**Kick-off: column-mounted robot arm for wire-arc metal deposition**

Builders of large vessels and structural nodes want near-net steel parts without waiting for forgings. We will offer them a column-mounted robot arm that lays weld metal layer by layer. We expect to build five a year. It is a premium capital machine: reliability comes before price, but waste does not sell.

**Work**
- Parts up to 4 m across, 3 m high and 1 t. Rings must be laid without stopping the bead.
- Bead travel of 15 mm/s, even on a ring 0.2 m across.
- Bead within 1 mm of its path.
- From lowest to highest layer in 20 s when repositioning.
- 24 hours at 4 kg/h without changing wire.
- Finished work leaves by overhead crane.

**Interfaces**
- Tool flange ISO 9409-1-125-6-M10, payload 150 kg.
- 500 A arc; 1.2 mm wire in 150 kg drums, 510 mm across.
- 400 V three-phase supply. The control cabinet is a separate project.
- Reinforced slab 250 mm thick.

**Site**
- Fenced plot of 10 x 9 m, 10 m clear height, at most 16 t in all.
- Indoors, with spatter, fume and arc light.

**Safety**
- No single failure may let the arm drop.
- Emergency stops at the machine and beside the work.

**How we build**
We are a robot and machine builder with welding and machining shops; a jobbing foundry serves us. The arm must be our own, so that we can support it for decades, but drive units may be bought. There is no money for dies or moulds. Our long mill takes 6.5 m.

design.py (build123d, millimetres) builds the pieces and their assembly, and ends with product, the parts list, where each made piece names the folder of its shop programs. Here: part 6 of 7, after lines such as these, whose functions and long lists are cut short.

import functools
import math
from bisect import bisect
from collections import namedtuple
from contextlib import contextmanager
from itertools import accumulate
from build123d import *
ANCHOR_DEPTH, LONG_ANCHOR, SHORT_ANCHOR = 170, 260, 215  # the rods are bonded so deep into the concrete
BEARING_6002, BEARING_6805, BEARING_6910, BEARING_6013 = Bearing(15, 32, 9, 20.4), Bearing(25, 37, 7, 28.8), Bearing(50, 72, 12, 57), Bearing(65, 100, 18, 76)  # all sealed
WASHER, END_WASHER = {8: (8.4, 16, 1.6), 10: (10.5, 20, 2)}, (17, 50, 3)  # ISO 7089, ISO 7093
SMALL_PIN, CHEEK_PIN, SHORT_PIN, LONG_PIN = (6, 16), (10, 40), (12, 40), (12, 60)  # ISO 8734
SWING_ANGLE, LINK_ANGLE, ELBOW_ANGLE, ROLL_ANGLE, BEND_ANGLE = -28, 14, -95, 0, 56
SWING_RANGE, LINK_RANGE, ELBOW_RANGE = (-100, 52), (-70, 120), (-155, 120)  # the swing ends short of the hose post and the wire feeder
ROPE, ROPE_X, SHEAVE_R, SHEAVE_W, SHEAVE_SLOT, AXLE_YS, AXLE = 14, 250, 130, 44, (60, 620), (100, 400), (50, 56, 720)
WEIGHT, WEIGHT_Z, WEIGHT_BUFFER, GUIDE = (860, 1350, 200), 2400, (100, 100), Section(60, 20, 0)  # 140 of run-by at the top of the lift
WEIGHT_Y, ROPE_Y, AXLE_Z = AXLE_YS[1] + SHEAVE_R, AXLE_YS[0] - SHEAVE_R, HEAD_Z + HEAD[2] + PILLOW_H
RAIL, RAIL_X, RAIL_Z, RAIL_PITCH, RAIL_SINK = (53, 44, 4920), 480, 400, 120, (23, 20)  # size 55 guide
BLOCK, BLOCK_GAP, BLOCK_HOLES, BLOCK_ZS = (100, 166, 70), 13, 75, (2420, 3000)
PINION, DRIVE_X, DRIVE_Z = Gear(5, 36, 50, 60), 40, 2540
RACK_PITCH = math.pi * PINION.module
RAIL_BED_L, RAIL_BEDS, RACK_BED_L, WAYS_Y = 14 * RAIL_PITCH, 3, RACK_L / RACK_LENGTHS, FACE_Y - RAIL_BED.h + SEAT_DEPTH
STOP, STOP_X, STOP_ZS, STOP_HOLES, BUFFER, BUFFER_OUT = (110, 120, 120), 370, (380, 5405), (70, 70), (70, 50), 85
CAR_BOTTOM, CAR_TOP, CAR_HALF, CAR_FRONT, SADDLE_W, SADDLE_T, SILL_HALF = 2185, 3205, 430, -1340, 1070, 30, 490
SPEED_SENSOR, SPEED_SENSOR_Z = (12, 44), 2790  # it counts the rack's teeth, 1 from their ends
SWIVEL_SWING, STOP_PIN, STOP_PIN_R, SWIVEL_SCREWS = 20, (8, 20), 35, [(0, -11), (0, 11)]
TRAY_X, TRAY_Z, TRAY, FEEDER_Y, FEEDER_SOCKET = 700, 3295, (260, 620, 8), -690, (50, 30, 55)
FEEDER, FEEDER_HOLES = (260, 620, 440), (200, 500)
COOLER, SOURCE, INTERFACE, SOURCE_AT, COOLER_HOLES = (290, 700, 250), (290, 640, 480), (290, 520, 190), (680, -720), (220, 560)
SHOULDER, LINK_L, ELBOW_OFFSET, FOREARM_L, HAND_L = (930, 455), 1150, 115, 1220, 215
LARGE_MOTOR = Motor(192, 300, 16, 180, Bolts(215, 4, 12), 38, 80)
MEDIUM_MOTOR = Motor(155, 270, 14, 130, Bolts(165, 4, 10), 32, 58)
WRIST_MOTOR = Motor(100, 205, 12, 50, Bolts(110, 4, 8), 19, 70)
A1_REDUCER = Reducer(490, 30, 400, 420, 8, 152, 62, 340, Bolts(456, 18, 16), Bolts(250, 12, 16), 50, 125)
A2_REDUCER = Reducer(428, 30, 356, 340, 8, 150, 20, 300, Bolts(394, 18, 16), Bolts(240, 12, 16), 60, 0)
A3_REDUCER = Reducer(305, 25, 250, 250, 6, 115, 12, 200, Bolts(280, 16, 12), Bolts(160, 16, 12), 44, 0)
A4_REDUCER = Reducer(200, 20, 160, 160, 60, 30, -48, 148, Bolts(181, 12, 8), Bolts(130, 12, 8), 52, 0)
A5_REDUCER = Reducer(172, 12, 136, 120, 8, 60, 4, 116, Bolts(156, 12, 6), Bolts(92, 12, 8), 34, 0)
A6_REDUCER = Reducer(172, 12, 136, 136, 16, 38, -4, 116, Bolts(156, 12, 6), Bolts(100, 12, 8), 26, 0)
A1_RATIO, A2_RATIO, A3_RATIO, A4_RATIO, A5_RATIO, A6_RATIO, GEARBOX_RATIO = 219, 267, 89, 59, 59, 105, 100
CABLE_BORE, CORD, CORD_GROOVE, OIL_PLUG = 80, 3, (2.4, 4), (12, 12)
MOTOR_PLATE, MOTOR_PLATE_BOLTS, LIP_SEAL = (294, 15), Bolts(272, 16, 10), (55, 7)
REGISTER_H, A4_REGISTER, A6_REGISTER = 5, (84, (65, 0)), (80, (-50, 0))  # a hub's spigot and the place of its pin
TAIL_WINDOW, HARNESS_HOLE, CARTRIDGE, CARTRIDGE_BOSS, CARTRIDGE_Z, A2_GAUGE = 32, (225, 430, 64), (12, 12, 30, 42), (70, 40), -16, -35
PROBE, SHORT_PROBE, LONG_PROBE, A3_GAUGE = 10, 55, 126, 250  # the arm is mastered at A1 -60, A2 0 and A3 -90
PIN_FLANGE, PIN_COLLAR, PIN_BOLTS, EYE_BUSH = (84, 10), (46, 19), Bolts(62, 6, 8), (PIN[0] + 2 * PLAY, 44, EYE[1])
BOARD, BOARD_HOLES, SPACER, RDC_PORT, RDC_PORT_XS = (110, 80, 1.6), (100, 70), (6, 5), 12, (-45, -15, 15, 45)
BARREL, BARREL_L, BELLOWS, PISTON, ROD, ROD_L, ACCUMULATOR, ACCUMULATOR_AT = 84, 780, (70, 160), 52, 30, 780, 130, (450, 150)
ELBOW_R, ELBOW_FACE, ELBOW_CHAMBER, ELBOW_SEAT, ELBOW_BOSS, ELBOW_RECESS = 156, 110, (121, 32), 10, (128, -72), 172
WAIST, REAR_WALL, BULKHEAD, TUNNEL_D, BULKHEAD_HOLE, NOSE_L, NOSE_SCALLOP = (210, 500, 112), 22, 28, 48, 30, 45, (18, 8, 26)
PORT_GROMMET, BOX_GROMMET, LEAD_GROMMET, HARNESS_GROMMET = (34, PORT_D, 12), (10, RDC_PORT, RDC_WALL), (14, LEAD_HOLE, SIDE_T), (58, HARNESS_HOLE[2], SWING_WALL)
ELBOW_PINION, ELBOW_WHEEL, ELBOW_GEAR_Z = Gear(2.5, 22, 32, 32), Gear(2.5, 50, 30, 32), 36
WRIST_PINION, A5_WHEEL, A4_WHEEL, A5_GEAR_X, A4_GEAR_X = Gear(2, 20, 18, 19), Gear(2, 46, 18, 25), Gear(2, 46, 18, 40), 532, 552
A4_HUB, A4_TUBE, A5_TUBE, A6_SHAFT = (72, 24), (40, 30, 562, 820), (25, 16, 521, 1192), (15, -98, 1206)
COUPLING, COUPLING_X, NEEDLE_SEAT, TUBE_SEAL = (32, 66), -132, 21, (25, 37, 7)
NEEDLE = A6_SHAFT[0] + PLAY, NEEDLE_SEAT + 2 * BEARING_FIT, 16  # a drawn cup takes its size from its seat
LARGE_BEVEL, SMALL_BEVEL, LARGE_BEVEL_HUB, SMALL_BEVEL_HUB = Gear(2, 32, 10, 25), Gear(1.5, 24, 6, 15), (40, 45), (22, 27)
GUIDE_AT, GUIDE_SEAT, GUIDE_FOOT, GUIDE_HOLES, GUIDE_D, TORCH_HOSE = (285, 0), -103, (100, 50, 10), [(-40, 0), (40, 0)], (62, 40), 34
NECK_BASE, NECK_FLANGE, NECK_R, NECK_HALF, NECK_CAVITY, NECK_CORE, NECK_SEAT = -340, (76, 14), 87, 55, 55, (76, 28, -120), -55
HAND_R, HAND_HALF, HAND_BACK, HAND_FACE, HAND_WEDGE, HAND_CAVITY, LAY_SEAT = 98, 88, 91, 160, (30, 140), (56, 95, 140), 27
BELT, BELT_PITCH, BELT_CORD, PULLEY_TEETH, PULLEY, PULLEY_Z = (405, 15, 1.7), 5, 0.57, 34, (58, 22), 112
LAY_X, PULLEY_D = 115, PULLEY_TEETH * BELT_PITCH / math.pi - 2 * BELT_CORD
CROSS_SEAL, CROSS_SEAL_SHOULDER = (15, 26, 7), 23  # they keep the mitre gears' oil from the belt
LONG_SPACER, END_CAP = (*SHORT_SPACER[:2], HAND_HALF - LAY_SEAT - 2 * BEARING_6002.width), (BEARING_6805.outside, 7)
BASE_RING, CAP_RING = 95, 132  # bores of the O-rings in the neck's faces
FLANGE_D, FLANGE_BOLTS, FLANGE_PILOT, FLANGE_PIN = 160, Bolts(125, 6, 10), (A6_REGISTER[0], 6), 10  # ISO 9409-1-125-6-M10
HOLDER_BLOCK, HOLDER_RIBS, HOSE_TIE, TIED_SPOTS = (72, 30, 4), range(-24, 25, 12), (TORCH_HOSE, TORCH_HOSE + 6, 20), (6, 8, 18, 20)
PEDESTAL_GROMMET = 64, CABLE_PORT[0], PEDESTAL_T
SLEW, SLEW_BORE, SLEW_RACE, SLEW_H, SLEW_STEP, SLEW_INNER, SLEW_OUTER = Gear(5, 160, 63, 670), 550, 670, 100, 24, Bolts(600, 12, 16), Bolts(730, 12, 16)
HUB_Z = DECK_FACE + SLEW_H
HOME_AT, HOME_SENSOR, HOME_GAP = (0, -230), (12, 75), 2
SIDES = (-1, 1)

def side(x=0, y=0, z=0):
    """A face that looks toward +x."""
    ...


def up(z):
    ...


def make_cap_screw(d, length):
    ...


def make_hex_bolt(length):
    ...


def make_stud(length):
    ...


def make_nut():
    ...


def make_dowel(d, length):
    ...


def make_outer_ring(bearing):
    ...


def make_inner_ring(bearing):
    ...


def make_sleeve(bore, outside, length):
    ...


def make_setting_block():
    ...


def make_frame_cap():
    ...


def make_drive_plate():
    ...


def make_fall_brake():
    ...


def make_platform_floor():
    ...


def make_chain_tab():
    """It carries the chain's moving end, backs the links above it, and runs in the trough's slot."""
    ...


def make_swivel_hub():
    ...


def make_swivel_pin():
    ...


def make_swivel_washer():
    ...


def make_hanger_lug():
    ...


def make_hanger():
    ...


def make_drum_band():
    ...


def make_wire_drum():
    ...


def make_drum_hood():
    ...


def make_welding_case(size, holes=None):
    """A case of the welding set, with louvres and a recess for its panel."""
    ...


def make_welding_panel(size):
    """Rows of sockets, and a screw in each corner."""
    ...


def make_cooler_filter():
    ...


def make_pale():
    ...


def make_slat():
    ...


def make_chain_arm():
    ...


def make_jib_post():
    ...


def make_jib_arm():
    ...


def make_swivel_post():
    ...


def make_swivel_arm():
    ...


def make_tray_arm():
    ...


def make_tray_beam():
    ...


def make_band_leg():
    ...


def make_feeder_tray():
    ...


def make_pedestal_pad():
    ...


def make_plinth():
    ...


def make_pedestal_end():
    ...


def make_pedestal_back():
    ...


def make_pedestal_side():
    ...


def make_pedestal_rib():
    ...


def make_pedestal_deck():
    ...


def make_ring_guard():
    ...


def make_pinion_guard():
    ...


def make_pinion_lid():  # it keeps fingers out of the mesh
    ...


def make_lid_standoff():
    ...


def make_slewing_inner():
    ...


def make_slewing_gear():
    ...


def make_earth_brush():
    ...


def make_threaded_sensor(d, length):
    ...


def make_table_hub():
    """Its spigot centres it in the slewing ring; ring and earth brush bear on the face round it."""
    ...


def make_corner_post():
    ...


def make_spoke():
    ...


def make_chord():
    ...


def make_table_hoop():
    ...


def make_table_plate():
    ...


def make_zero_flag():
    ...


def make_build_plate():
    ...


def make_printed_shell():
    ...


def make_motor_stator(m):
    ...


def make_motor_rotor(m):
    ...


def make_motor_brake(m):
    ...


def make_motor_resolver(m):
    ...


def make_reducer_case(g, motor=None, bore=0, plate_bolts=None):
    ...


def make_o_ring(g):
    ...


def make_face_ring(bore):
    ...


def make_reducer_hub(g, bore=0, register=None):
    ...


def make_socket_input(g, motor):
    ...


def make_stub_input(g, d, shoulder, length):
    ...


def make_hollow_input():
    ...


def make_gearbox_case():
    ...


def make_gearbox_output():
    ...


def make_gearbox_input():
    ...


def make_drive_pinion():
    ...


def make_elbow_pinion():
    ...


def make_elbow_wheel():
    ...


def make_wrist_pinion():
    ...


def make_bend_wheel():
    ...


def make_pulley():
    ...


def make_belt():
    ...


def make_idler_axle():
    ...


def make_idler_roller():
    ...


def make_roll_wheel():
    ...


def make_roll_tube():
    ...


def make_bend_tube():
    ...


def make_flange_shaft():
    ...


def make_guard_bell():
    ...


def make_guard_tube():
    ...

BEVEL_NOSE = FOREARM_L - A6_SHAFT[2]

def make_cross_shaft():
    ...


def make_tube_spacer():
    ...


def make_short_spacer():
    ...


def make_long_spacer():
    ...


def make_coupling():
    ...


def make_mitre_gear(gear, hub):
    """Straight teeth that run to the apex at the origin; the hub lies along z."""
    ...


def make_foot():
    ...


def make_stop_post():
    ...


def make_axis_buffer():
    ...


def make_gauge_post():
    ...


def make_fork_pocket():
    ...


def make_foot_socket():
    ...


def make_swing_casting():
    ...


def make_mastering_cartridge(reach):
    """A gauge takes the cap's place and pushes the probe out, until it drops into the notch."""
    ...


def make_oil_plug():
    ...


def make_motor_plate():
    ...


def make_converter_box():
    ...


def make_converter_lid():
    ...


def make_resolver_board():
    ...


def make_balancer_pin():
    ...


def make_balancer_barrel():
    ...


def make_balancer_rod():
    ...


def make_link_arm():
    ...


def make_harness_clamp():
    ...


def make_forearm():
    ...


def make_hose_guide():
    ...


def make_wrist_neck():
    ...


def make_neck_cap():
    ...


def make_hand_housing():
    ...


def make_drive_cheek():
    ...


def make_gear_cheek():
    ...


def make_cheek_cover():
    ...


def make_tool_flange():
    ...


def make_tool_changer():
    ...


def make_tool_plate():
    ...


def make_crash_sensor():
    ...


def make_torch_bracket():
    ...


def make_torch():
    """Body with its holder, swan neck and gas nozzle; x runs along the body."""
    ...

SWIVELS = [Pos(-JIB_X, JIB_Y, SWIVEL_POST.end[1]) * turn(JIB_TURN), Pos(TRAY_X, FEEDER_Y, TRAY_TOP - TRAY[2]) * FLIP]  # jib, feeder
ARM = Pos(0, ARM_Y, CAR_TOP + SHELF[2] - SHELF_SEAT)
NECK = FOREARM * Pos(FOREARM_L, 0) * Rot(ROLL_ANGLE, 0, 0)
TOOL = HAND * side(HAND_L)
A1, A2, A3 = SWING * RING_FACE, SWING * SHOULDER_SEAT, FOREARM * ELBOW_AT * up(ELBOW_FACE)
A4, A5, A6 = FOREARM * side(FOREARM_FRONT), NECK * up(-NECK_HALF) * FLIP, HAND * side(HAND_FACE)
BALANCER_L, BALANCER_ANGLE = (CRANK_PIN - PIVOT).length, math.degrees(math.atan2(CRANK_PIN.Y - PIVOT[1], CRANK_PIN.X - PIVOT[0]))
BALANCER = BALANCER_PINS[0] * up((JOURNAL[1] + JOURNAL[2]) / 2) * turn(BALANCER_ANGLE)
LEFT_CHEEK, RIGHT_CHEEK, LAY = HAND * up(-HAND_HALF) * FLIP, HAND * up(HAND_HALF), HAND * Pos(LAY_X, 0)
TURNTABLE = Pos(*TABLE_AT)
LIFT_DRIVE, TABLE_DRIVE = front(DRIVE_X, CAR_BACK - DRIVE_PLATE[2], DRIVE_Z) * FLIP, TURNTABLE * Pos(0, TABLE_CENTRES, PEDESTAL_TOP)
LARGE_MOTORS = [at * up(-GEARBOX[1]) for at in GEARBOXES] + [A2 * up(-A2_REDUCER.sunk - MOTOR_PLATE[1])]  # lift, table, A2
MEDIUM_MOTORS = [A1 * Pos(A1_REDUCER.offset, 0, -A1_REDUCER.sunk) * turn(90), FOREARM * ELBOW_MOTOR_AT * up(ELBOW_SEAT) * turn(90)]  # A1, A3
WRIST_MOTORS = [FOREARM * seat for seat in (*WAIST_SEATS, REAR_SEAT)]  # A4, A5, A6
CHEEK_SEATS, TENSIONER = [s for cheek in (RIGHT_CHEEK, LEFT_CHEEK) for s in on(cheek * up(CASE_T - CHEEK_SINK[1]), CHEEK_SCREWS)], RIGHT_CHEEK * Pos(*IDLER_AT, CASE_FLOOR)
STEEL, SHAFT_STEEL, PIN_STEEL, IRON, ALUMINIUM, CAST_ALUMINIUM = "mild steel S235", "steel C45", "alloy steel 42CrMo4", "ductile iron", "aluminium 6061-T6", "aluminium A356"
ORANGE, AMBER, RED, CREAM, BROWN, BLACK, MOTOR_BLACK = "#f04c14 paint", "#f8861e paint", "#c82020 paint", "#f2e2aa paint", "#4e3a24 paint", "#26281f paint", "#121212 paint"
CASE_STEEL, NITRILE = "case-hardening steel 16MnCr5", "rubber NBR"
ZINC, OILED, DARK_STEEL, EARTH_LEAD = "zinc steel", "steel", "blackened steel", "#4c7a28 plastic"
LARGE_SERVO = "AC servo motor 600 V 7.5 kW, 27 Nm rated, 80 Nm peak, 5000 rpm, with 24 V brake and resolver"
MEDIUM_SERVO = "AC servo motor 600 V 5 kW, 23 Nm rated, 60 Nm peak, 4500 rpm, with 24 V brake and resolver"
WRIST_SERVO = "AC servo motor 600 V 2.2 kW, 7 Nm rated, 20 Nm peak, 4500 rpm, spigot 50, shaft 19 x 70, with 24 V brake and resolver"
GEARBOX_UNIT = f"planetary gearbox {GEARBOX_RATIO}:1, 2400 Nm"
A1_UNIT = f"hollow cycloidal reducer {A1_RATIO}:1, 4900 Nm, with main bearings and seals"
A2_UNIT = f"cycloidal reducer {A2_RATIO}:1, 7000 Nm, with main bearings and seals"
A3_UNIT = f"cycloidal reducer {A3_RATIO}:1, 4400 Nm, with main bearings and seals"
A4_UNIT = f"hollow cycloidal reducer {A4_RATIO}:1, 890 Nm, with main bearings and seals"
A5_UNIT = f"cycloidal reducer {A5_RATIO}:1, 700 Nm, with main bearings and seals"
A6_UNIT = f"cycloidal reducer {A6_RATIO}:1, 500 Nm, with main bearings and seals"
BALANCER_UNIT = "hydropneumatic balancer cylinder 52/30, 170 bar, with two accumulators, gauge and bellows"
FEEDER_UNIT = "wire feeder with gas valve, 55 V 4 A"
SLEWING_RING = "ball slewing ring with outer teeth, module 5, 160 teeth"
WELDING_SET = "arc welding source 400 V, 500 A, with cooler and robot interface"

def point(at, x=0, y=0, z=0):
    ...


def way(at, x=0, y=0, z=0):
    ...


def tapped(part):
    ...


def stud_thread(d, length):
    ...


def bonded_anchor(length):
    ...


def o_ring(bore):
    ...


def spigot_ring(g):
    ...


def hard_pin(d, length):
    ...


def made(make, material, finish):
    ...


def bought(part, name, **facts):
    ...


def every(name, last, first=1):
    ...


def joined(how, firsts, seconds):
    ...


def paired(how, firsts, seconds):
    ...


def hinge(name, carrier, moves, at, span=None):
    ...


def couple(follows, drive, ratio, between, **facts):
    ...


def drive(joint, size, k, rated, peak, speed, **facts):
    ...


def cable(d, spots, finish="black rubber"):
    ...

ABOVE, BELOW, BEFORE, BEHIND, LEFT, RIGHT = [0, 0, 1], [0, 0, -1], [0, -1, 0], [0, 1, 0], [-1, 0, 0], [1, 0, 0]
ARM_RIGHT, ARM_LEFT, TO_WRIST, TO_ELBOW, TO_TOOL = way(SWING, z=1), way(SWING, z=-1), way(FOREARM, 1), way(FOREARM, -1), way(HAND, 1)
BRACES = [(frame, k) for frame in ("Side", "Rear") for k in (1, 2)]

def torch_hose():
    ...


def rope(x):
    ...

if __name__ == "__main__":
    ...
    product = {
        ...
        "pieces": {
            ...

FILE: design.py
            "Slat": made(make_slat, STEEL, AMBER),
            "Pale": made(make_pale, STEEL, AMBER),
            "Platform floor": made(make_platform_floor, STEEL, AMBER),
            "Band leg": made(make_band_leg, STEEL, AMBER),
            "Drum band": made(make_drum_band, STEEL, AMBER),
            "Chain arm": made(make_chain_arm, STEEL, AMBER),
            "Chain tab": made(make_chain_tab, STEEL, AMBER),
            "Jib post": made(make_jib_post, STEEL, ORANGE),
            "Jib arm": made(make_jib_arm, STEEL, ORANGE),
            "Swivel post": made(make_swivel_post, STEEL, ORANGE),
            "Swivel pin": made(make_swivel_pin, STEEL, ORANGE),
            "Swivel hub": made(make_swivel_hub, STEEL, ORANGE),
            "Swivel washer": made(make_swivel_washer, STEEL, ZINC),
            "Swivel screw": {"bought": "ISO4762 M10x20"},
            "Stop pin": bought(make_dowel(*STOP_PIN), "ISO2338 8x20"),
            "Swivel arm": made(make_swivel_arm, STEEL, ORANGE),
            "Frame cap": made(make_frame_cap, STEEL, AMBER),
            "Hanger lug": made(make_hanger_lug, STEEL, ORANGE),
            "Hanger": bought(make_hanger(), "hose balancer 5 to 9 kg", finish="#e8b020 paint", grams=3600),
            "Hanger screw": {"bought": "ISO4762 M10x20"},
            "Tray arm": made(make_tray_arm, STEEL, ORANGE),
            "Tray beam": made(make_tray_beam, STEEL, ORANGE),
            "Feeder tray": made(make_feeder_tray, STEEL, ORANGE),
            "Wire feeder": bought(make_welding_case(FEEDER, FEEDER_HOLES), FEEDER_UNIT, finish=RED, grams=18000),
            "Feeder panel": bought(make_welding_panel(FEEDER), FEEDER_UNIT, finish="black plastic", grams=800),
            "Feeder socket": bought(make_sleeve(TORCH_HOSE + 1, *FEEDER_SOCKET[:2]), FEEDER_UNIT, finish="brass", grams=250),
            "Feeder screw": {"bought": "ISO4762 M8x20"},
            "Torch cooler": bought(make_welding_case(COOLER, COOLER_HOLES), WELDING_SET, finish=RED, grams=19000),
            "Cooler panel": bought(make_welding_panel(COOLER), WELDING_SET, finish="black plastic", grams=500),
            "Cooler filter": bought(make_cooler_filter(), WELDING_SET, finish="white plastic", grams=200),
            "Welding source": bought(make_welding_case(SOURCE), WELDING_SET, finish=RED, grams=35000),
            "Source panel": bought(make_welding_panel(SOURCE), WELDING_SET, finish="black plastic", grams=900),
            "Robot interface": bought(make_welding_case(INTERFACE), WELDING_SET, finish=RED, grams=6000),
            "Interface panel": bought(make_welding_panel(INTERFACE), WELDING_SET, finish="black plastic", grams=400),
            "Cooler screw": {"bought": "ISO4762 M8x16"},
            "Wire drum": bought(make_wire_drum(), "drum of 1.2 mm welding wire", finish="#b48a3c paint", grams=150000),
            "Drum hood": bought(make_drum_hood(), "pay-off hood for a 510 drum", finish="#c8d4d8 plastic", grams=1200),
            "Fall brake": bought(make_fall_brake(), "spring-applied rail brake 40 kN, 24 V 3 A", finish=DARK_STEEL, grams=6500),
            "Fall brake screw": {"bought": "ISO4762 M12x40"},
            "Speed sensor": bought(make_threaded_sensor(*SPEED_SENSOR), "Hall gear-tooth speed sensor 24 V in a threaded holder M12 x 44", finish="steel", grams=50, threads=[stud_thread(*SPEED_SENSOR)]),
            "Drive plate": made(make_drive_plate, STEEL, "#c8b030 paint"),
            "Drive plate screw": {"bought": "ISO4762 M16x40"},
            "Drive plate pin": hard_pin(*SHORT_PIN),
            "Setting block": made(make_setting_block, STEEL, AMBER),
            "Setting screw": {"bought": "ISO4762 M12x45"},
            "Gearbox case": bought(make_gearbox_case(), GEARBOX_UNIT, finish=BLACK, grams=46000),
            "Gearbox output": bought(make_gearbox_output(), GEARBOX_UNIT, finish="steel", grams=26000),
            "Gearbox input": bought(make_gearbox_input(), GEARBOX_UNIT, finish="steel", grams=2200),
            "Gearbox screw": {"bought": "ISO4762 M16x40"},
            "Drive pinion": made(make_drive_pinion, CASE_STEEL, OILED),
            "Large motor": bought(make_motor_stator(LARGE_MOTOR), LARGE_SERVO, finish=MOTOR_BLACK, grams=22000),
            "Large rotor": bought(make_motor_rotor(LARGE_MOTOR), LARGE_SERVO, finish="steel", grams=10000),
            "Large brake": bought(make_motor_brake(LARGE_MOTOR), LARGE_SERVO, finish=MOTOR_BLACK, grams=4500),
            "Large resolver": bought(make_motor_resolver(LARGE_MOTOR), LARGE_SERVO, finish=MOTOR_BLACK, grams=1200),
            "Large motor screw": {"bought": "ISO4762 M12x30"},
            "Foot": made(make_foot, IRON, MOTOR_BLACK),
            "Foot pin": bought(make_dowel(8, 40), "ISO2338 8x40"),
            "Foot screw": {"bought": "ISO4762 M20x55"},
            "Fork pocket": made(make_fork_pocket, STEEL, "#70726c paint"),
            "Fork screw": {"bought": "ISO4762 M16x40"},
            "Foot socket": bought(make_foot_socket(), "bulkhead housing with keyed motor and data sockets", finish="grey paint", grams=900),
            "Socket screw": {"bought": "ISO4762 M8x20"},
            "Stop post": made(make_stop_post, STEEL, MOTOR_BLACK),
            "Stop post screw": {"bought": "ISO4762 M20x80"},
            "Axis buffer": bought(make_axis_buffer(), "round stop buffer 60 x 44, steel core with a polyurethane jacket", finish="black plastic", material=STEEL, grams=290),
            "Axis buffer screw": {"bought": "ISO4762 M20x50"},
            "Gauge post": made(make_gauge_post, SHAFT_STEEL, DARK_STEEL),
            "A1 hub": bought(make_reducer_hub(A1_REDUCER, CABLE_BORE), A1_UNIT, finish="steel", grams=52000),
            "A1 case": bought(make_reducer_case(A1_REDUCER, MEDIUM_MOTOR, CABLE_BORE), A1_UNIT, finish=DARK_STEEL, grams=88000),
            "A1 input": bought(make_socket_input(A1_REDUCER, MEDIUM_MOTOR), A1_UNIT, finish="steel", grams=700),
            "A1 hub screw": {"bought": "ISO4762 M16x60"},
            "A1 O-ring": bought(make_o_ring(A1_REDUCER), spigot_ring(A1_REDUCER), finish="black rubber", material=NITRILE),
            "A1 case screw": {"bought": "ISO4762 M16x50"},
            "Swing casting": made(make_swing_casting, IRON, ORANGE),
            "Medium motor": bought(make_motor_stator(MEDIUM_MOTOR), MEDIUM_SERVO, finish=MOTOR_BLACK, grams=13500),
            "Medium rotor": bought(make_motor_rotor(MEDIUM_MOTOR), MEDIUM_SERVO, finish="steel", grams=6000),
            "Medium brake": bought(make_motor_brake(MEDIUM_MOTOR), MEDIUM_SERVO, finish=MOTOR_BLACK, grams=3000),
            "Medium resolver": bought(make_motor_resolver(MEDIUM_MOTOR), MEDIUM_SERVO, finish=MOTOR_BLACK, grams=800),
            "Medium motor screw": {"bought": "ISO4762 M10x30"},
            "Converter box": made(make_converter_box, ALUMINIUM, MOTOR_BLACK),
            "Box grommet": bought(make_sleeve(*BOX_GROMMET), "cable grommet 10 x 12, NBR", finish="black rubber", material=NITRILE),
            "Harness grommet": bought(make_sleeve(*HARNESS_GROMMET), "cable grommet 58 x 64, NBR", finish="black rubber", material=NITRILE),
            "Converter screw": {"bought": "ISO4762 M6x16"},
            "Board spacer": bought(make_sleeve(3.2, *SPACER), "nylon spacer sleeve 3.2 x 6 x 5", finish="white plastic", grams=0.2),
            "Resolver board": made(make_resolver_board, "FR4", "green"),
            "Board screw": {"bought": "ISO4762 M3x12"},
            "Converter lid": made(make_converter_lid, "aluminium 5052-H32", MOTOR_BLACK),
            "Lid screw": {"bought": "ISO4762 M4x10"},
            "A2 case": bought(make_reducer_case(A2_REDUCER, None, 0, MOTOR_PLATE_BOLTS), A2_UNIT, finish=ORANGE, grams=55000),
            "A2 hub": bought(make_reducer_hub(A2_REDUCER), A2_UNIT, finish="steel", grams=62000),
            "A2 input": bought(make_socket_input(A2_REDUCER, LARGE_MOTOR), A2_UNIT, finish="steel", grams=2500),
            "A2 case screw": {"bought": "ISO4762 M16x55"},
            "A2 O-ring": bought(make_o_ring(A2_REDUCER), spigot_ring(A2_REDUCER), finish="black rubber", material=NITRILE),
            "Motor plate": made(make_motor_plate, STEEL, DARK_STEEL),
            "Motor plate screw": bought(make_cap_screw(10, 30), "ISO4762 M10x30", finish=ZINC),
            "Shaft seal": bought(make_sleeve(LARGE_MOTOR.shaft, *LIP_SEAL), "radial lip seal 38 x 55 x 7, NBR", finish="black rubber", material=NITRILE),
            "Mastering cartridge": bought(make_mastering_cartridge(LONG_PROBE), f"mastering cartridge M12 with cap, probe {LONG_PROBE}", finish="white plastic", grams=120, threads=[stud_thread(*CARTRIDGE[:2])]),
            "Swing cartridge": bought(make_mastering_cartridge(SHORT_PROBE), f"mastering cartridge M12 with cap, probe {SHORT_PROBE}", finish="black plastic", grams=80, threads=[stud_thread(*CARTRIDGE[:2])]),
            "Link arm": made(make_link_arm, IRON, ORANGE),
            "A2 hub screw": {"bought": "ISO4762 M16x60"},
            "Balancer pin": made(make_balancer_pin, PIN_STEEL, DARK_STEEL),
            "Pin screw": {"bought": "ISO4762 M8x25"},
            "Eye bush": bought(make_sleeve(*EYE_BUSH), "PTFE-lined wrapped bush 40 x 44", finish="bronze", grams=85),
            "End washer": bought(make_sleeve(*END_WASHER), "large washer 17 x 50 x 3, ISO 7093", finish=ZINC, material=STEEL),
            "End screw": {"bought": "ISO4762 M16x30"},
            "Balancer barrel": bought(make_balancer_barrel(), BALANCER_UNIT, finish=MOTOR_BLACK, grams=35000),
            "Balancer rod": bought(make_balancer_rod(), BALANCER_UNIT, finish="chrome", grams=6000),
            "Harness clamp": bought(make_harness_clamp(), "hose clamp block 33", finish="black plastic", grams=70),
            "Clamp screw": {"bought": "ISO4762 M6x60"},
            "A3 hub": bought(make_reducer_hub(A3_REDUCER), A3_UNIT, finish="steel", grams=24000),
            "A3 case": bought(make_reducer_case(A3_REDUCER), A3_UNIT, finish=ORANGE, grams=23000),
            "A3 input": bought(make_stub_input(A3_REDUCER, ELBOW_WHEEL.bore, ELBOW_FACE - ELBOW_GEAR_Z - ELBOW_WHEEL.width, ELBOW_FACE - ELBOW_GEAR_Z), A3_UNIT, finish="steel", grams=1900),
            "A3 hub screw": {"bought": "ISO4762 M12x50"},
            "A3 case screw": {"bought": "ISO4762 M12x50"},
            "A3 O-ring": bought(make_o_ring(A3_REDUCER), spigot_ring(A3_REDUCER), finish="black rubber", material=NITRILE),
            "Elbow wheel": made(make_elbow_wheel, CASE_STEEL, OILED),
            "Elbow pinion": made(make_elbow_pinion, CASE_STEEL, OILED),
            "Forearm": made(make_forearm, CAST_ALUMINIUM, ORANGE),
            "Hose guide": made(make_hose_guide, "PA12", "#e0301e plastic"),
            "Port grommet": bought(make_sleeve(*PORT_GROMMET), "cable grommet 34 x 40, NBR", finish="black rubber", material=NITRILE),
            "Guide washer": bought(make_sleeve(*WASHER[8]), "ISO7089 M8"),
            "Guide screw": {"bought": "ISO4762 M8x25"},
            "Wrist motor": bought(make_motor_stator(WRIST_MOTOR), WRIST_SERVO, finish=MOTOR_BLACK, grams=5000),
            "Wrist rotor": bought(make_motor_rotor(WRIST_MOTOR), WRIST_SERVO, finish="steel", grams=2000),
            "Wrist brake": bought(make_motor_brake(WRIST_MOTOR), WRIST_SERVO, finish=MOTOR_BLACK, grams=1000),
            "Wrist resolver": bought(make_motor_resolver(WRIST_MOTOR), WRIST_SERVO, finish=MOTOR_BLACK, grams=400),
            "Wrist motor screw": {"bought": "ISO4762 M8x25"},
            "Wrist pinion": made(make_wrist_pinion, CASE_STEEL, OILED),
            "Roll wheel": made(make_roll_wheel, CASE_STEEL, OILED),
            "Roll tube": made(make_roll_tube, SHAFT_STEEL, OILED),
            "Bend wheel": made(make_bend_wheel, CASE_STEEL, OILED),
            "Bend tube": made(make_bend_tube, SHAFT_STEEL, OILED),
            "Needle bearing": bought(make_sleeve(*NEEDLE), "sealed drawn-cup needle bearing HK1516-2RS, 15 x 21 x 16", finish="steel", grams=15),
            "Tube seal": bought(make_sleeve(*TUBE_SEAL), "radial lip seal 25 x 37 x 7, NBR", finish="black rubber", material=NITRILE),
            "Roll bearing": bought(make_outer_ring(BEARING_6013), "sealed ball bearing 6013, 65 x 100 x 18", finish="steel", grams=280),
            "Roll bearing ring": bought(make_inner_ring(BEARING_6013), "sealed ball bearing 6013, 65 x 100 x 18", finish="steel", grams=160),
            "Tube bearing": bought(make_outer_ring(BEARING_6805), "BEARING 6805"),
            "Tube bearing ring": bought(make_inner_ring(BEARING_6805), "BEARING 6805"),
            "Tube spacer": made(make_tube_spacer, SHAFT_STEEL, OILED),
            "Flange shaft": made(make_flange_shaft, "hardened shaft steel", OILED),
            "Coupling": bought(make_coupling(), "rigid clamp coupling 19 to 15", finish=DARK_STEEL, grams=280),
            "Guard bell": made(make_guard_bell, ALUMINIUM, "aluminium"),
            "Guard tube": made(make_guard_tube, ALUMINIUM, "aluminium"),
            "A4 case": bought(make_reducer_case(A4_REDUCER), A4_UNIT, finish=ORANGE, grams=5000),
            "A4 hub": bought(make_reducer_hub(A4_REDUCER, A4_TUBE[1], A4_REGISTER), A4_UNIT, finish=ORANGE, grams=9000),
            "A4 input": bought(make_hollow_input(), A4_UNIT, finish="steel", grams=800),
            "A4 case screw": {"bought": "ISO4762 M8x35"},
            "A4 O-ring": bought(make_o_ring(A4_REDUCER), spigot_ring(A4_REDUCER), finish="black rubber", material=NITRILE),
            "Oil plug": bought(make_oil_plug(), "socket screw plug M12 x 12 with sealing patch", finish=ORANGE, material=STEEL, threads=[stud_thread(*OIL_PLUG)]),
            "Bulkhead seal": bought(make_sleeve(A6_SHAFT[0], BULKHEAD_HOLE, LIP_SEAL[1]), "radial lip seal 15 x 30 x 7, NBR", finish="black rubber", material=NITRILE),
            "Wrist neck": made(make_wrist_neck, IRON, ORANGE),
            "Neck O-ring": bought(make_face_ring(BASE_RING), o_ring(BASE_RING), finish="black rubber", material=NITRILE),
            "Cap O-ring": bought(make_face_ring(CAP_RING), o_ring(CAP_RING), finish="black rubber", material=NITRILE),
            "End cap": bought(make_dowel(*END_CAP), "rubber-coated end cap 37 x 7, NBR", finish=ORANGE, material=NITRILE),
            "A4 hub screw": {"bought": "ISO4762 M8x25"},
            "Large mitre gear": bought(make_mitre_gear(LARGE_BEVEL, LARGE_BEVEL_HUB), "hardened mitre gear, module 2, 32 teeth", finish="steel", grams=280),
            "Small mitre gear": bought(make_mitre_gear(SMALL_BEVEL, SMALL_BEVEL_HUB), "hardened mitre gear, module 1.5, 24 teeth", finish="steel", grams=45),
            "A5 case": bought(make_reducer_case(A5_REDUCER), A5_UNIT, finish=ORANGE, grams=2600),
            "A5 hub": bought(make_reducer_hub(A5_REDUCER), A5_UNIT, finish="steel", grams=4300),
            "A5 input": bought(make_stub_input(A5_REDUCER, LARGE_BEVEL.bore, NECK_HALF - LARGE_BEVEL_HUB[1], NECK_HALF - FOREARM_L + A5_TUBE[3]), A5_UNIT, finish="steel", grams=500),
            "Wrist case screw": {"bought": "ISO4762 M6x25"},

            "A5 O-ring": bought(make_o_ring(A5_REDUCER), spigot_ring(A5_REDUCER), finish="black rubber", material=NITRILE),
            "Neck cap": made(make_neck_cap, SHAFT_STEEL, ORANGE),
            "Small bearing": bought(make_outer_ring(BEARING_6002), "BEARING 6002"),
            "Small bearing ring": bought(make_inner_ring(BEARING_6002), "BEARING 6002"),
            "Cross shaft": made(make_cross_shaft, PIN_STEEL, OILED),
            "Cross seal": bought(make_sleeve(*CROSS_SEAL), "radial lip seal 15 x 26 x 7, NBR", finish="black rubber", material=NITRILE),
            "Short spacer": made(make_short_spacer, SHAFT_STEEL, OILED),
            "Long spacer": made(make_long_spacer, SHAFT_STEEL, OILED),
            "Hand pulley": bought(make_pulley(), "timing pulley 5MGT, 34 teeth, one flange, with keyless taper clamp 15", finish="aluminium", grams=170),
            "Hand belt": bought(make_belt(), f"timing belt {BELT[0]}-5MGT-{BELT[1]}", finish="black rubber", material="rubber CR", flexible=True),
            "Idler axle": bought(make_idler_axle(), "eccentric tension roller 30 x 18 with ball bearing", finish="steel", grams=55),
            "Idler roller": bought(make_idler_roller(), "eccentric tension roller 30 x 18 with ball bearing", finish="steel", grams=55),
            "Idler screw": {"bought": "ISO4762 M6x40"},
            "Cheek bearing": bought(make_outer_ring(BEARING_6910), "sealed ball bearing 6910, 50 x 72 x 12", finish="steel", grams=85),
            "Cheek bearing ring": bought(make_inner_ring(BEARING_6910), "sealed ball bearing 6910, 50 x 72 x 12", finish="steel", grams=50),
            "Hand housing": made(make_hand_housing, CAST_ALUMINIUM, ORANGE),
            "Drive cheek": made(make_drive_cheek, ALUMINIUM, ORANGE),
            "A5 hub screw": {"bought": "ISO4762 M8x25"},
            "Drive cheek screw": {"bought": "ISO4762 M10x50"},
            "Gear cheek": made(make_gear_cheek, ALUMINIUM, ORANGE),
            "Gear cheek screw": {"bought": "ISO4762 M10x50"},
            "Cheek washer": bought(make_sleeve(*WASHER[10]), "ISO7089 M10"),
            "Cheek pin": hard_pin(*CHEEK_PIN),
            "Cheek cover": made(make_cheek_cover, ALUMINIUM, ORANGE),
            "Cover screw": {"bought": "ISO4762 M5x20"},
            "A6 case": bought(make_reducer_case(A6_REDUCER), A6_UNIT, finish=DARK_STEEL, grams=2500),
            "A6 hub": bought(make_reducer_hub(A6_REDUCER, 0, A6_REGISTER), A6_UNIT, finish="steel", grams=3400),
            "A6 input": bought(make_stub_input(A6_REDUCER, SMALL_BEVEL.bore, HAND_FACE - LAY_X - SMALL_BEVEL_HUB[1], HAND_FACE - LAY_X - BEVEL_NOSE), A6_UNIT, finish="steel", grams=250),
            "A6 O-ring": bought(make_o_ring(A6_REDUCER), spigot_ring(A6_REDUCER), finish="black rubber", material=NITRILE),
            "Tool flange": made(make_tool_flange, SHAFT_STEEL, DARK_STEEL),
            "A6 hub screw": {"bought": "ISO4762 M8x20"},
            "Flange pin": bought(make_dowel(FLANGE_PIN, 2 * FLANGE_PIN), "ISO2338 10x20"),
            "Tool changer": bought(make_tool_changer(), "tool changer for ISO 9409-1-125, master and tool half", finish="#c87828 paint", grams=6500),
            "Changer screw": {"bought": "ISO4762 M10x30"},
            "Tool plate": made(make_tool_plate, ALUMINIUM, "aluminium"),
            "Tool plate screw": {"bought": "ISO4762 M8x30"},
            "Crash sensor": bought(make_crash_sensor(), "insulated torch collision sensor 24 V", finish=DARK_STEEL, grams=1300),
            "Sensor screw": {"bought": "ISO4762 M6x20"},
            "Torch bracket": made(make_torch_bracket, ALUMINIUM, "aluminium"),
            "Torch screw": {"bought": "ISO4762 M6x25"},
            "Torch": bought(make_torch(), "water-cooled robot torch 500 A with holder", finish="#5a4030 paint", grams=2200),
            "Hose tie": bought(make_sleeve(*HOSE_TIE), "hook-and-loop cable tie 20 wide", finish="black plastic", grams=5),
            "Locating pin": hard_pin(*SMALL_PIN),
            "Pedestal pad": made(make_pedestal_pad, STEEL, CREAM),
            "Pad stud": bonded_anchor(SHORT_ANCHOR),
            "Plinth": made(make_plinth, STEEL, CREAM),
            "Plinth stud": bought(make_stud(160), "ROD M20x160", finish=DARK_STEEL),
            "Plinth nut": bought(make_nut(), "ISO4032 M20", finish=DARK_STEEL),
            "Plinth jack": bought(make_hex_bolt(110), "ISO4017 M20x110", finish=DARK_STEEL),
            "Corner post": made(make_corner_post, STEEL, CREAM),
            "Pedestal end": made(make_pedestal_end, STEEL, CREAM),
            "Pedestal back": made(make_pedestal_back, STEEL, CREAM),
            "Pedestal grommet": bought(make_sleeve(*PEDESTAL_GROMMET), "cable grommet 64 x 70, NBR", finish="black rubber", material=NITRILE),
            "Pedestal side": made(make_pedestal_side, STEEL, CREAM),
            "Pedestal rib": made(make_pedestal_rib, STEEL, CREAM),
            "Pedestal deck": made(make_pedestal_deck, STEEL, CREAM),
            "Ring guard": made(make_ring_guard, STEEL, CREAM),
            "Pinion guard": made(make_pinion_guard, STEEL, CREAM),
            "Lid standoff": bought(make_lid_standoff(), "hexagon standoff M8 x 90, male and female", finish=ZINC, material=STEEL, threads=[*tapped(make_lid_standoff()), stud_thread(8, 14)]),
            "Pinion lid": made(make_pinion_lid, STEEL, CREAM),
            "Pinion lid screw": {"bought": "ISO4762 M8x12"},
            "Slewing inner": bought(make_slewing_inner(), SLEWING_RING, finish="steel", grams=72000),
            "Slewing gear": bought(make_slewing_gear(), SLEWING_RING, finish="steel", grams=95000),
            "Slewing screw": {"bought": "ISO4762 M16x100"},
            "Earth brush": bought(make_earth_brush(), "sprung copper-graphite earth brush 500 A in an insulated holder", finish="copper", grams=1500),
            "Brush screw": {"bought": "ISO4762 M8x25"},
            "Home sensor": bought(make_threaded_sensor(*HOME_SENSOR), "inductive sensor 24 V in a threaded holder M12 x 75", finish="steel", grams=60, threads=[stud_thread(*HOME_SENSOR)]),
            "Home pin": hard_pin(*LONG_PIN),
            "Table hub": made(make_table_hub, STEEL, OILED),
            "Table screw": {"bought": "ISO4762 M16x45"},
            "Spoke": made(make_spoke, STEEL, BROWN),
            "Chord": made(make_chord, STEEL, BROWN),
            "Table hoop": made(make_table_hoop, STEEL, BROWN),
            "Table plate": made(make_table_plate, STEEL, BROWN),
            "Zero flag": made(make_zero_flag, STEEL, CREAM),
            "Build plate": made(make_build_plate, STEEL, DARK_STEEL),
            "Build plate screw": {"bought": "ISO4762 M12x45"},
            "Printed shell": bought(make_printed_shell(), "workpiece: steel shell that the torch has laid", finish="#8a5a24 paint", material=STEEL, grams=130000, prop=True),
        },
        "bodies": {
            "column": ["Column base-1"],
            "front sheaves": ["Pillow ring-1", "Pillow ring-3", "Sheave axle-1", "Sheave-1", "Sheave-3"],
            "rear sheaves": ["Pillow ring-2", "Pillow ring-4", "Sheave axle-2", "Sheave-2", "Sheave-4"],
            "counterweight": ["Counterweight-1", *every("Guide shoe", 4), *every("Shoe washer", 8), *every("Shoe screw", 8), "Eye bolt-1", "Eye bolt-2"],
            "carriage": [*every("Turnbuckle", 2), *every("Striker", 4), *every("Beam cap", 6), "Frame cap-1", *every("Frame cap", 7, 4), *every("Drive plate pin", 2), *every("Setting block", 2), *every("Setting screw", 2),
                "Earth lug-2", "Earth screw-2", "Chain end-1", "Chain screw-3", "Chain screw-4", *every("Guide block", 4), "Saddle-1",
                *every("Block screw", 16), "Sill-1", "Back post-1", "Back post-2", "Cross beam-1", "Cross beam-2", *every("Side beam", 3), "Joist-1", "Joist-2",
                "Front post-1", "Shelf strut-1", "Shelf strut-2", "Front strut-1", "Shelf plate-1", "Rope block-1", "Rope block-2", "Inner post-1", "Inner post-2",
                "Outer post-1", "Outer post-2", "Middle post-1", "Middle post-2", *every("Long rail", 4), "Ridge-1", "Ridge-2", "Ridge wedge-1", "Ridge wedge-2",
                *every("Lace", 4), *every("Cross rail", 4), *every("Slat", 6), *every("Pale", 6), "Platform floor-1", *every("Band leg", 3), "Drum band-1",
                "Chain arm-1", "Chain tab-1", "Jib post-1", "Jib arm-1", "Swivel post-1", "Swivel pin-1", "Swivel hub-2", "Swivel washer-1", "Swivel screw-1",
                "Swivel screw-2", "Stop pin-2", "Hanger lug-1", "Hanger-1", "Hanger screw-1", "Tray arm-1", "Tray beam-1", "Torch cooler-1", "Cooler panel-1", "Cooler filter-1",
                "Welding source-1", "Source panel-1", "Robot interface-1", "Interface panel-1", *every("Cooler screw", 4), "Wire drum-1", "Drum hood-1",
                "Fall brake-1", *every("Fall brake screw", 4), "Speed sensor-1", "Drive plate-1", *every("Drive plate screw", 4), "Gearbox case-1", *every("Gearbox screw", 4),
                "Large motor-1", "Large brake-1", "Large resolver-1", *every("Large motor screw", 4), "Foot-1", "Foot pin-1", "Foot pin-2", *every("Foot screw", 8),
                "Fork pocket-1", "Fork pocket-2", *every("Fork screw", 4), "Foot socket-1", "Socket screw-1", "Socket screw-2", "A1 hub-1", *every("A1 hub screw", 12),
                *every("Stop post", 2), *every("Stop post screw", 4), *every("Axis buffer", 2), *every("Axis buffer screw", 2), "Gauge post-1"],
            "feeder": ["Swivel pin-2", "Swivel washer-2", "Swivel screw-3", "Swivel screw-4", "Feeder tray-1", "Wire feeder-1", "Feeder panel-1", "Feeder socket-1",
                *every("Feeder screw", 4)],
            "jib": ["Swivel hub-1", "Stop pin-1", "Swivel arm-1", "Frame cap-2", "Hanger lug-2", "Hanger-2", "Hanger screw-2"],
            "lift pinion": ["Gearbox output-1", "Drive pinion-1"],
            "table pinion": ["Gearbox output-2", "Drive pinion-2"],
            "lift rotor": ["Gearbox input-1", "Large rotor-1"],
            "table rotor": ["Gearbox input-2", "Large rotor-2"],
            "swing": ["Large motor-3", "Large brake-3", "Large resolver-3", *every("Large motor screw", 12, 9), "A1 case-1", "A1 O-ring-1", *every("A1 case screw", 18),
                "Swing casting-1", "Medium motor-1", "Medium brake-1", "Medium resolver-1", *every("Medium motor screw", 4), "Converter box-1",
                *every("Box grommet", 4), "Harness grommet-1", *every("Converter screw", 4), *every("Board spacer", 4), "Resolver board-1", *every("Board screw", 4),
                "Converter lid-1", *every("Lid screw", 4), "A2 case-1", *every("A2 case screw", 18), "A2 O-ring-1", "Motor plate-1", *every("Motor plate screw", 16),
                "Shaft seal-1", "Eye bolt-3", "Mastering cartridge-1", "Swing cartridge-1", *every("Axis buffer", 4, 3), *every("Axis buffer screw", 4, 3),
                "Balancer pin-1", *every("Pin screw", 6), "End washer-1", "End screw-1", "Hose tie-1"],
            "A2 rotor": ["Large rotor-3", "A2 input-1"],
            "A1 rotor": ["A1 input-1", "Medium rotor-1"],
            "forearm": ["Medium motor-2", "Medium brake-2", "Medium resolver-2", *every("Medium motor screw", 8, 5), "A3 case-1", *every("A3 case screw", 16), "A3 O-ring-1",
                "Forearm-1", "Hose guide-1", "Port grommet-1", "Port grommet-2", "Guide washer-1", "Guide washer-2", "Guide screw-1", "Guide screw-2",
                *every("Wrist motor", 3), *every("Wrist brake", 3), *every("Wrist resolver", 3), *every("Wrist motor screw", 12), "A4 case-1",
                *every("A4 case screw", 12), "A4 O-ring-1", "Oil plug-1", "Oil plug-2", "Oil plug-11", "Oil plug-12", "Bulkhead seal-1",
                "Tube bearing-1", "Roll bearing-1", "Guard bell-1", "Guard tube-1", "Axis buffer-5", "Axis buffer screw-5", "Mastering cartridge-2", "Hose tie-3"],
            "A3 rotor": ["Medium rotor-2", "Elbow pinion-1"],
            "link arm": ["A2 hub-1", "Link arm-1", *every("A2 hub screw", 12), "Balancer pin-2", "Harness clamp-1", "Harness clamp-2", *every("Clamp screw", 4), "A3 hub-1",
                *every("A3 hub screw", 16), *every("Oil plug", 10, 7), *every("Pin screw", 12, 7), "End washer-2", "End screw-2", "Hose tie-2"],
            "balancer barrel": ["Balancer barrel-1", "Eye bush-1"],
            "balancer rod": ["Balancer rod-1", "Eye bush-2"],
            "A3 wheel": ["A3 input-1", "Elbow wheel-1"],
            "A4 rotor": ["Wrist rotor-1", "Wrist pinion-1"],
            "A5 rotor": ["Wrist rotor-2", "Wrist pinion-2"],
            "A6 rotor": ["Wrist rotor-3", "Flange shaft-1", "Coupling-1", "Small mitre gear-1"],
            "A4 tube": ["Roll wheel-1", "Roll tube-1", "Roll bearing ring-1", "Tube seal-1", "A4 input-1"],
            "A5 tube": ["Bend wheel-1", "Bend tube-1", *every("Needle bearing", 2), *every("Tube bearing ring", 2), "Tube spacer-1", "Large mitre gear-1"],
            "neck": ["Tube bearing-2", "A4 hub-1", *every("Oil plug", 6, 3), "Wrist neck-1", "Neck O-ring-1", "Cap O-ring-1", "End cap-1", *every("A4 hub screw", 12),
                "A5 case-1", *every("Wrist case screw", 24), "A5 O-ring-1", "Neck cap-1", "Cross seal-1", "Small bearing-1", "Small bearing-2", "Cheek bearing ring-1", "Locating pin-1", "Hose tie-4"],
            "A5 input": ["Large mitre gear-2", "A5 input-1"],
            "A6 cross shaft": ["Small mitre gear-2", "Small bearing ring-1", "Small bearing ring-2", "Cross shaft-1", "Short spacer-1", "Short spacer-2", "Hand pulley-1"],
            "A6 lay shaft": ["Small mitre gear-3", "Small bearing ring-3", "Small bearing ring-4", "Cross shaft-2", "Long spacer-1", "Hand pulley-2"],
            "belt idler": ["Idler roller-1"],
            "A6 input": ["Small mitre gear-4", "A6 input-1"],
            "hand": ["A5 hub-1", "Small bearing-3", "Small bearing-4", "Cheek bearing-1", "Hand housing-1", "Drive cheek-1", *every("A5 hub screw", 12),
                *every("Drive cheek screw", 4), "Gear cheek-1", *every("Gear cheek screw", 4), *every("Cheek pin", 4), "Cheek cover-1", "Cheek cover-2",
                *every("Cover screw", 8), "A6 case-1", *every("Wrist case screw", 36, 25), "A6 O-ring-1", *every("Cheek washer", 8), *every("Oil plug", 14, 13),
                "Cross seal-2", "Hand belt-1", "Idler axle-1", "Idler screw-1"],
            "flange": ["A6 hub-1", "Tool flange-1", *every("A6 hub screw", 12), "Flange pin-1", "Tool changer-1", *every("Changer screw", 6), "Tool plate-1",
                *every("Tool plate screw", 6), "Crash sensor-1", *every("Sensor screw", 4), "Torch bracket-1", *every("Torch screw", 4), "Torch-1", *every("Locating pin", 6, 2)],
            "table": ["Slewing gear-1", "Table hub-1", "Home pin-1", *every("Table screw", 12), *every("Spoke", 12), *every("Chord", 12), "Table hoop-1", "Table hoop-2", "Table plate-1",
                "Zero flag-1", "Build plate-1", *every("Build plate screw", 4), "Printed shell-1"],
        },
        # Screws go in with thread locker; those in through-tapped holes, and all flanges and covers of a gear room that have no O-ring, with liquid sealant.
        # Paint is masked on fits, under the earth lugs and under the build plate. Gears on motor shafts are shrunk on warm.
        "joins": [
            *joined("weld", "Column base-1", ["Face plate-1", "Back wall-1", *every("Side wall", 2), *every("Weight guide", 2), *every("Column gusset", 6)]),
            *joined("weld", every("Side wall", 2), ["Face plate-1", "Back wall-1"]),
            *joined("weld", every("Diaphragm", 4), ["Face plate-1", *every("Weight guide", 2)]),
            *joined("weld", "Face plate-1", every("Rail bed", 6) + every("Rack bed", 5)),
            *joined("weld", every("Head cheek", 2), ["Column top-1", "Head plate-1"]),
            ["Chain plate-1", "Side wall-2", "weld"], ["Station post-1", "Brace foot-5", "weld"],
            *joined("weld", "Side wall-2", ["Chain guide-1", "Chain trough-1"]), ["Chain guide-2", "Chain plate-1", "weld"],  # stitched on the side away from the chain
            *[j for k in (1, 2) for j in joined("weld", f"Side wall-{k}", [f"Side tie-{k}", f"Side upper tie-{k}", f"Side diagonal-{k}", f"Brace stub-{k}", *every("Column gusset", 3 * k, 3 * k - 2)])],
            *joined("weld", "Back wall-1", every("Brace wedge", 8)),
            *paired("weld", every("Brace wedge", 8), [copy for k in (1, 2) for copy in (f"Rear diagonal-{k}", f"Rear tie-{k}", f"Rear upper tie-{k}", f"Brace stub-{k + 2}")]),
            *[j for n, (frame, k) in enumerate(BRACES, 1) for j in (
                *joined("weld", f"{frame} post-{k}", [f"{frame} raker-{k}", f"{frame} tie-{k}", f"{frame} diagonal-{k}", f"Brace foot-{n}"]),
                *joined("weld", f"{frame} raker-{k}", [f"{frame} upper tie-{k}", f"Brace stub-{n}"]),
                *joined("weld", every("Brace rib", 3 * n, 3 * n - 2), [f"{frame} post-{k}", f"Brace foot-{n}"]))],
            *paired("press", every("Sheave", 4), 2 * every("Sheave axle", 2)),
            *paired("press", every("Pillow ring", 4), 2 * every("Sheave axle", 2)),  # a slide fit against the shoulder, locked by the ring's two set screws
            *joined("weld", "Saddle-1", ["Sill-1", "Cross beam-1", *every("Back post", 2), *every("Striker", 4), *every("Setting block", 2)]),
            *paired("weld", every("Beam cap", 6), 2 * ["Sill-1"] + 2 * ["Cross beam-1"] + 2 * ["Cross beam-2"]),
            *paired("weld", every("Frame cap", 7), ["Jib arm-1", "Swivel arm-1", "Station post-1", *every("Inner post", 2), *every("Outer post", 2)]),
            *paired("press", every("Rack pin", 10), sorted(2 * every("Rack bed", 5))), *joined("press", every("Drive plate pin", 2), "Saddle-1"), ["Home pin-1", "Table hub-1", "press"],
            *joined("weld", every("Back post", 2), ["Sill-1", "Cross beam-1"]),
            *joined("weld", ["Side beam-1", "Side beam-2"], [*every("Cross beam", 2), *every("Joist", 2), "Shelf plate-1"]),
            *joined("weld", "Front post-1", ["Cross beam-2", "Side beam-3", "Front strut-1", "Inner post-1"]),
            *joined("weld", "Side beam-3", ["Sill-1", "Inner post-2", "Cross rail-1"]),
            *paired("weld", 2 * every("Shelf strut", 2), ["Side beam-1", "Side beam-2", *every("Back post", 2)]),
            *joined("weld", "Cross beam-1", every("Rope block", 2)),
            ["Front strut-1", "Cross beam-2", "weld"], ["Inner post-2", "Side beam-2", "weld"],
            *[j for k in (1, 2) for j in (
                *joined("weld", [f"Long rail-{k}", f"Long rail-{k + 2}"], [f"Inner post-{k}", f"Outer post-{k}", f"Middle post-{k}", f"Lace-{k}", f"Lace-{k + 2}"]),
                *joined("weld", f"Ridge-{k}", [f"Inner post-{k}", f"Ridge wedge-{k}"]),
                *joined("weld", f"Outer post-{k}", ["Cross rail-3", "Cross rail-4"]),
                [f"Ridge wedge-{k}", f"Long rail-{k + 2}", "weld"], [f"Inner post-{k}", "Cross rail-1", "weld"], [f"Long rail-{k}", "Cross rail-2", "weld"])],
            *joined("weld", every("Slat", 3), ["Cross rail-1", "Cross rail-2"]),
            *joined("weld", every("Slat", 6, 4), ["Cross rail-2", "Cross rail-3"]),
            *joined("weld", every("Pale", 6), ["Cross rail-3", "Cross rail-4"]),
            *joined("weld", "Platform floor-1", [*every("Slat", 6), *every("Band leg", 3)]),
            *joined("weld", "Drum band-1", every("Band leg", 3)),
            *joined("weld", "Chain arm-1", ["Long rail-4", "Chain tab-1"]),
            *joined("weld", "Jib post-1", ["Side beam-2", "Jib arm-1", "Tray arm-1"]),
            *joined("weld", "Swivel post-1", ["Side beam-1", "Swivel pin-1"]),
            *joined("weld", "Swivel arm-1", ["Swivel hub-1", "Hanger lug-2"]),
            *joined("weld", "Tray beam-1", ["Tray arm-1", "Swivel hub-2"]),
            *paired("press", every("Stop pin", 2), every("Swivel hub", 2)),
            ["Feeder panel-1", "Wire feeder-1", "glue"],
            ["Swivel pin-2", "Feeder tray-1", "weld"], ["Shaft seal-1", "Motor plate-1", "press"],
            *joined("press", ["Bulkhead seal-1", *every("Port grommet", 2)], "Forearm-1"), *joined("press", every("Box grommet", 4), "Converter box-1"),
            *paired("press", [*every("Lead grommet", 4), "Harness grommet-1", "Pedestal grommet-1", "End cap-1"], [*2 * ["Face plate-1"], "Side wall-2", "Side wall-1", "Swing casting-1", "Pedestal side-2", "Wrist neck-1"]),
            ["Hanger lug-1", "Jib arm-1", "weld"], ["Wire drum-1", "Platform floor-1", "rests"], ["Drum hood-1", "Wire drum-1", "rests"],
            *joined("press", every("Foot pin", 2), "Shelf plate-1"), *joined("press", every("Cheek pin", 4), "Hand housing-1"), ["Flange pin-1", "Tool flange-1", "press"],
            *paired("press", every("Drive pinion", 2), every("Gearbox output", 2)),
            *paired("press", [*every("Large rotor", 3), "Medium rotor-1"], [*every("Gearbox input", 2), "A2 input-1", "A1 input-1"]),  # keyed slide fits: each motor draws out
            *paired("press", ["Medium rotor-2", "Wrist rotor-1", "Wrist rotor-2"], ["Elbow pinion-1", *every("Wrist pinion", 2)]),
            *paired("press", [*every("Eye bush", 2), "Gauge post-1"], ["Balancer barrel-1", "Balancer rod-1", "Foot-1"]),
            *paired("press", every("Locating pin", 6), ["Wrist neck-1", "Tool flange-1", *4 * ["Torch bracket-1"]]),
            *joined("glue", "Guard bell-1", ["Forearm-1", "Guard tube-1"]),
            ["Elbow wheel-1", "A3 input-1", "press"],
            *joined("press", "Roll tube-1", ["Roll wheel-1", "A4 input-1"]),
            *joined("press", "Bend tube-1", ["Bend wheel-1", *every("Needle bearing", 2), *every("Tube bearing ring", 2)]),
            *paired("press", every("Tube bearing", 2), ["Forearm-1", "Wrist neck-1"]),
            *joined("press", "Roll wheel-1", ["Roll bearing ring-1", "Tube seal-1"]), ["Roll bearing-1", "Forearm-1", "press"],
            *joined("clamp", "Coupling-1", ["Wrist rotor-3", "Flange shaft-1"]),
            *paired("press", every("Large mitre gear", 2), ["Bend tube-1", "A5 input-1"]),
            *paired("press", every("Small mitre gear", 4), ["Flange shaft-1", *every("Cross shaft", 2), "A6 input-1"]),
            *paired("clamp", every("Hand pulley", 2), every("Cross shaft", 2)),
            *paired("press", every("Small bearing ring", 4), 2 * ["Cross shaft-1"] + 2 * ["Cross shaft-2"]),
            *paired("press", every("Small bearing", 4), 2 * ["Neck cap-1"] + 2 * ["Hand housing-1"]),
            *paired("press", every("Cross seal", 2), ["Neck cap-1", "Gear cheek-1"]),
            ["Cheek bearing-1", "Gear cheek-1", "press"], ["Cheek bearing ring-1", "Neck cap-1", "press"],
            *joined("weld", ["Plinth-1", "Pedestal deck-1"], [*every("Corner post", 4), "Pedestal end-1", "Pedestal back-1", *every("Pedestal side", 2), *every("Pedestal rib", 6)]),
            *paired("weld", every("Pedestal rib", 6), 2 * ["Pedestal end-1"] + 2 * ["Pedestal side-2"] + 2 * ["Pedestal side-1"]),
            *joined("weld", "Pedestal deck-1", ["Ring guard-1", "Pinion guard-1"]),
            *joined("weld", every("Spoke", 12), ["Table hub-1", "Table plate-1"]),
            *joined("weld", "Table plate-1", every("Chord", 12) + every("Table hoop", 2)),
            ["Zero flag-1", "Table hoop-2", "weld"], ["Printed shell-1", "Build plate-1", "rests"],
        ],
        "joints": [
            {"name": "lift", "type": "slide", "on": "column", "moves": "carriage", "at": [RAIL_X, WAYS_Y - RAIL[1] / 2, BLOCK_ZS[0]], "axis": ABOVE,
             "range": [STOP_ZS[0] + STOP[1] / 2 + BUFFER[1] - CAR_BOTTOM, STOP_ZS[1] - STOP[1] / 2 - BUFFER[1] - CAR_TOP], "after": {"A2": 35}},  # the arm is raised over the work before the lift goes right down
            hinge("A1", "carriage", "swing", ARM, [end - SWING_ANGLE for end in SWING_RANGE]),
            hinge("A2", "swing", "link arm", A2, [end - LINK_ANGLE for end in LINK_RANGE]),
            hinge("A3", "link arm", "forearm", A3, [end - ELBOW_ANGLE for end in ELBOW_RANGE]),
            hinge("A4", "forearm", "neck", A4, [-350 - ROLL_ANGLE, 350 - ROLL_ANGLE]),
            hinge("A5", "neck", "hand", NECK, [-125 - BEND_ANGLE, 125 - BEND_ANGLE]),
            hinge("A6", "hand", "flange", A6, [-350, 350]),
            hinge("table", "column", "table", TURNTABLE * up(HUB_Z)),
            {"name": "counterweight", "type": "slide", "on": "column", "moves": "counterweight", "at": [0, WEIGHT_Y, WEIGHT_Z], "axis": ABOVE},
            *[hinge(name, "carriage", name, at, [-SWIVEL_SWING, SWIVEL_SWING]) for name, at in zip(("jib", "feeder"), SWIVELS)],  # both swing freely after the hose
            hinge("balancer pivot", "swing", "balancer barrel", BALANCER),
            {"name": "balancer stroke", "type": "slide", "on": "balancer barrel", "moves": "balancer rod", "at": point(BALANCER, BARREL_L), "axis": way(BALANCER, 1)},
            # The ropes turn the sheaves by friction, and the belt its idler; the fifth tube and the sixth rotor run in the forearm as well as in the neck
            *[hinge(name, carrier, name, at) for name, carrier, at in (
                ("front sheaves", "column", side(0, AXLE_YS[0], AXLE_Z)), ("rear sheaves", "column", side(0, AXLE_YS[1], AXLE_Z)),
                ("lift pinion", "carriage", LIFT_DRIVE), ("lift rotor", "carriage", LARGE_MOTORS[0]), ("table pinion", "column", TABLE_DRIVE), ("table rotor", "column", LARGE_MOTORS[1]),
                ("A1 rotor", "swing", MEDIUM_MOTORS[0]), ("A2 rotor", "swing", A2), ("A3 wheel", "forearm", A3), ("A3 rotor", "forearm", MEDIUM_MOTORS[1]),
                ("A4 tube", "forearm", A4), ("A4 rotor", "forearm", WRIST_MOTORS[0]), ("A5 input", "neck", A5), ("A5 tube", "neck", A4), ("A5 rotor", "forearm", WRIST_MOTORS[1]),
                ("A6 input", "hand", A6), ("A6 lay shaft", "hand", LAY), ("belt idler", "hand", TENSIONER), ("A6 cross shaft", "neck", NECK), ("A6 rotor", "neck", A4))],
        ],
        "stops": [{"joint": name, "at": s * SWIVEL_SWING, "between": [f"Stop pin-{k}", f"Swivel washer-{k}"]} for k, name in enumerate(("jib", "feeder"), 1) for s in SIDES],
        "loops": [{"between": ["balancer rod", "link arm"], "at": point(BALANCER, BALANCER_L), "axis": ARM_RIGHT}],
        "couples": [
            couple("lift pinion", "lift", 360 / (RACK_PITCH * PINION.teeth), ["Drive pinion-1", "Rack-1"]),
            couple("lift rotor", "lift pinion", GEARBOX_RATIO, ["Gearbox input-1", "Gearbox output-1"], unit=True),
            {"follows": "counterweight", "drive": "lift", "ratio": -1, "cable": True},
            couple("A1 rotor", "A1", A1_RATIO, ["A1 input-1", "A1 hub-1"], unit=True),
            couple("A2 rotor", "A2", A2_RATIO, ["A2 input-1", "A2 hub-1"], unit=True),
            couple("A3 wheel", "A3", -A3_RATIO, ["A3 input-1", "A3 hub-1"], unit=True),
            couple("A3 rotor", "A3 wheel", -ELBOW_WHEEL.teeth / ELBOW_PINION.teeth, ["Elbow pinion-1", "Elbow wheel-1"]),
            couple("A4 tube", "A4", -A4_RATIO, ["A4 input-1", "A4 hub-1"], unit=True),
            couple("A4 rotor", "A4 tube", -A4_WHEEL.teeth / WRIST_PINION.teeth, ["Wrist pinion-1", "Roll wheel-1"]),
            couple("A5 input", "A5", A5_RATIO, ["A5 input-1", "A5 hub-1"], unit=True),
            couple("A5 tube", "A5 input", 1, ["Large mitre gear-1", "Large mitre gear-2"]),
            couple("A5 rotor", "A5 tube", -A5_WHEEL.teeth / WRIST_PINION.teeth, ["Wrist pinion-2", "Bend wheel-1"]),  # a differential: the rotor also follows A4
            couple("A6 input", "A6", -A6_RATIO, ["A6 input-1", "A6 hub-1"], unit=True),
            couple("A6 lay shaft", "A6 input", -1, ["Small mitre gear-3", "Small mitre gear-4"]),
            couple("A6 cross shaft", "A6 lay shaft", 1, every("Hand pulley", 2), belt="Hand belt-1"),  # a differential: the shaft also follows A5
            couple("A6 rotor", "A6 cross shaft", 1, ["Small mitre gear-1", "Small mitre gear-2"]),
            couple("table pinion", "table", -SLEW.teeth / PINION.teeth, ["Drive pinion-2", "Slewing gear-1"]),
            couple("table rotor", "table pinion", GEARBOX_RATIO, ["Gearbox input-2", "Gearbox output-2"], unit=True),
        ],
        "drives": [
            drive("lift", "Large", 1, 25000, 40000, 200),
            drive("A1", "Medium", 1, 4300, 9800, 105),
            drive("A2", "Large", 3, 6200, 14000, 107),
            drive("A3", "Medium", 2, 4000, 8800, 114),
            drive("A4", "Wrist", 1, 800, 1780, 179),
            drive("A5", "Wrist", 2, 700, 1400, 172, **{"with": "A4"}),
            drive("A6", "Wrist", 3, 500, 1000, 219, **{"with": "A4"}),  # and with A5
            drive("table", "Large", 2, 5000, 10000, 12),
        ],
        "tools": [{"on": "Tool flange-1", "at": point(TOOL), "payload_kg": 150}],
        # The cabinet, which is left out, feeds the three sockets of the connector box:
        #   motors  eight servo amplifiers on a 600 V link: 64 A peak for lift, table, A1, A2 and A3 (4 x 4 mm2), 20 A for A4 to A6 (4 x 1.5 mm2);
        #           24 V 12 A from its brake outputs, on a pair in each motor's cable, and 3 A on the fall brake's lead
        #   data    24 V 1 A and RS-485 to the resolver board, which excites and reads the arm's six resolvers; the resolvers of lift and table;
        #           the fieldbus to the welding set; 24 V and an input each for the table's home sensor and the lift's speed sensor; the two safety channels
        #   mains   400 V, fused at 32 A, to the welding source, which gives the feeder 55 V 4 A and the torch 500 A; the current returns by the earth brush
        # Both emergency stops, both limit switches and the crash sensor lie in two 24 V channels, by the data socket, to the cabinet's safety board, as do its pendant and the site's gate;
        # it cuts the amplifiers and the arc and lets all brakes close, also when the speed sensor and the lift's resolver disagree. Column, carriage and turntable each have a lead to the box's earth bar.
        "cables": [
            *[cable(ROPE, rope(s * ROPE_X), "steel") for s in SIDES],
            # Torch hose: current, gas, water, wire and the crash sensor's two pairs
            torch_hose(),
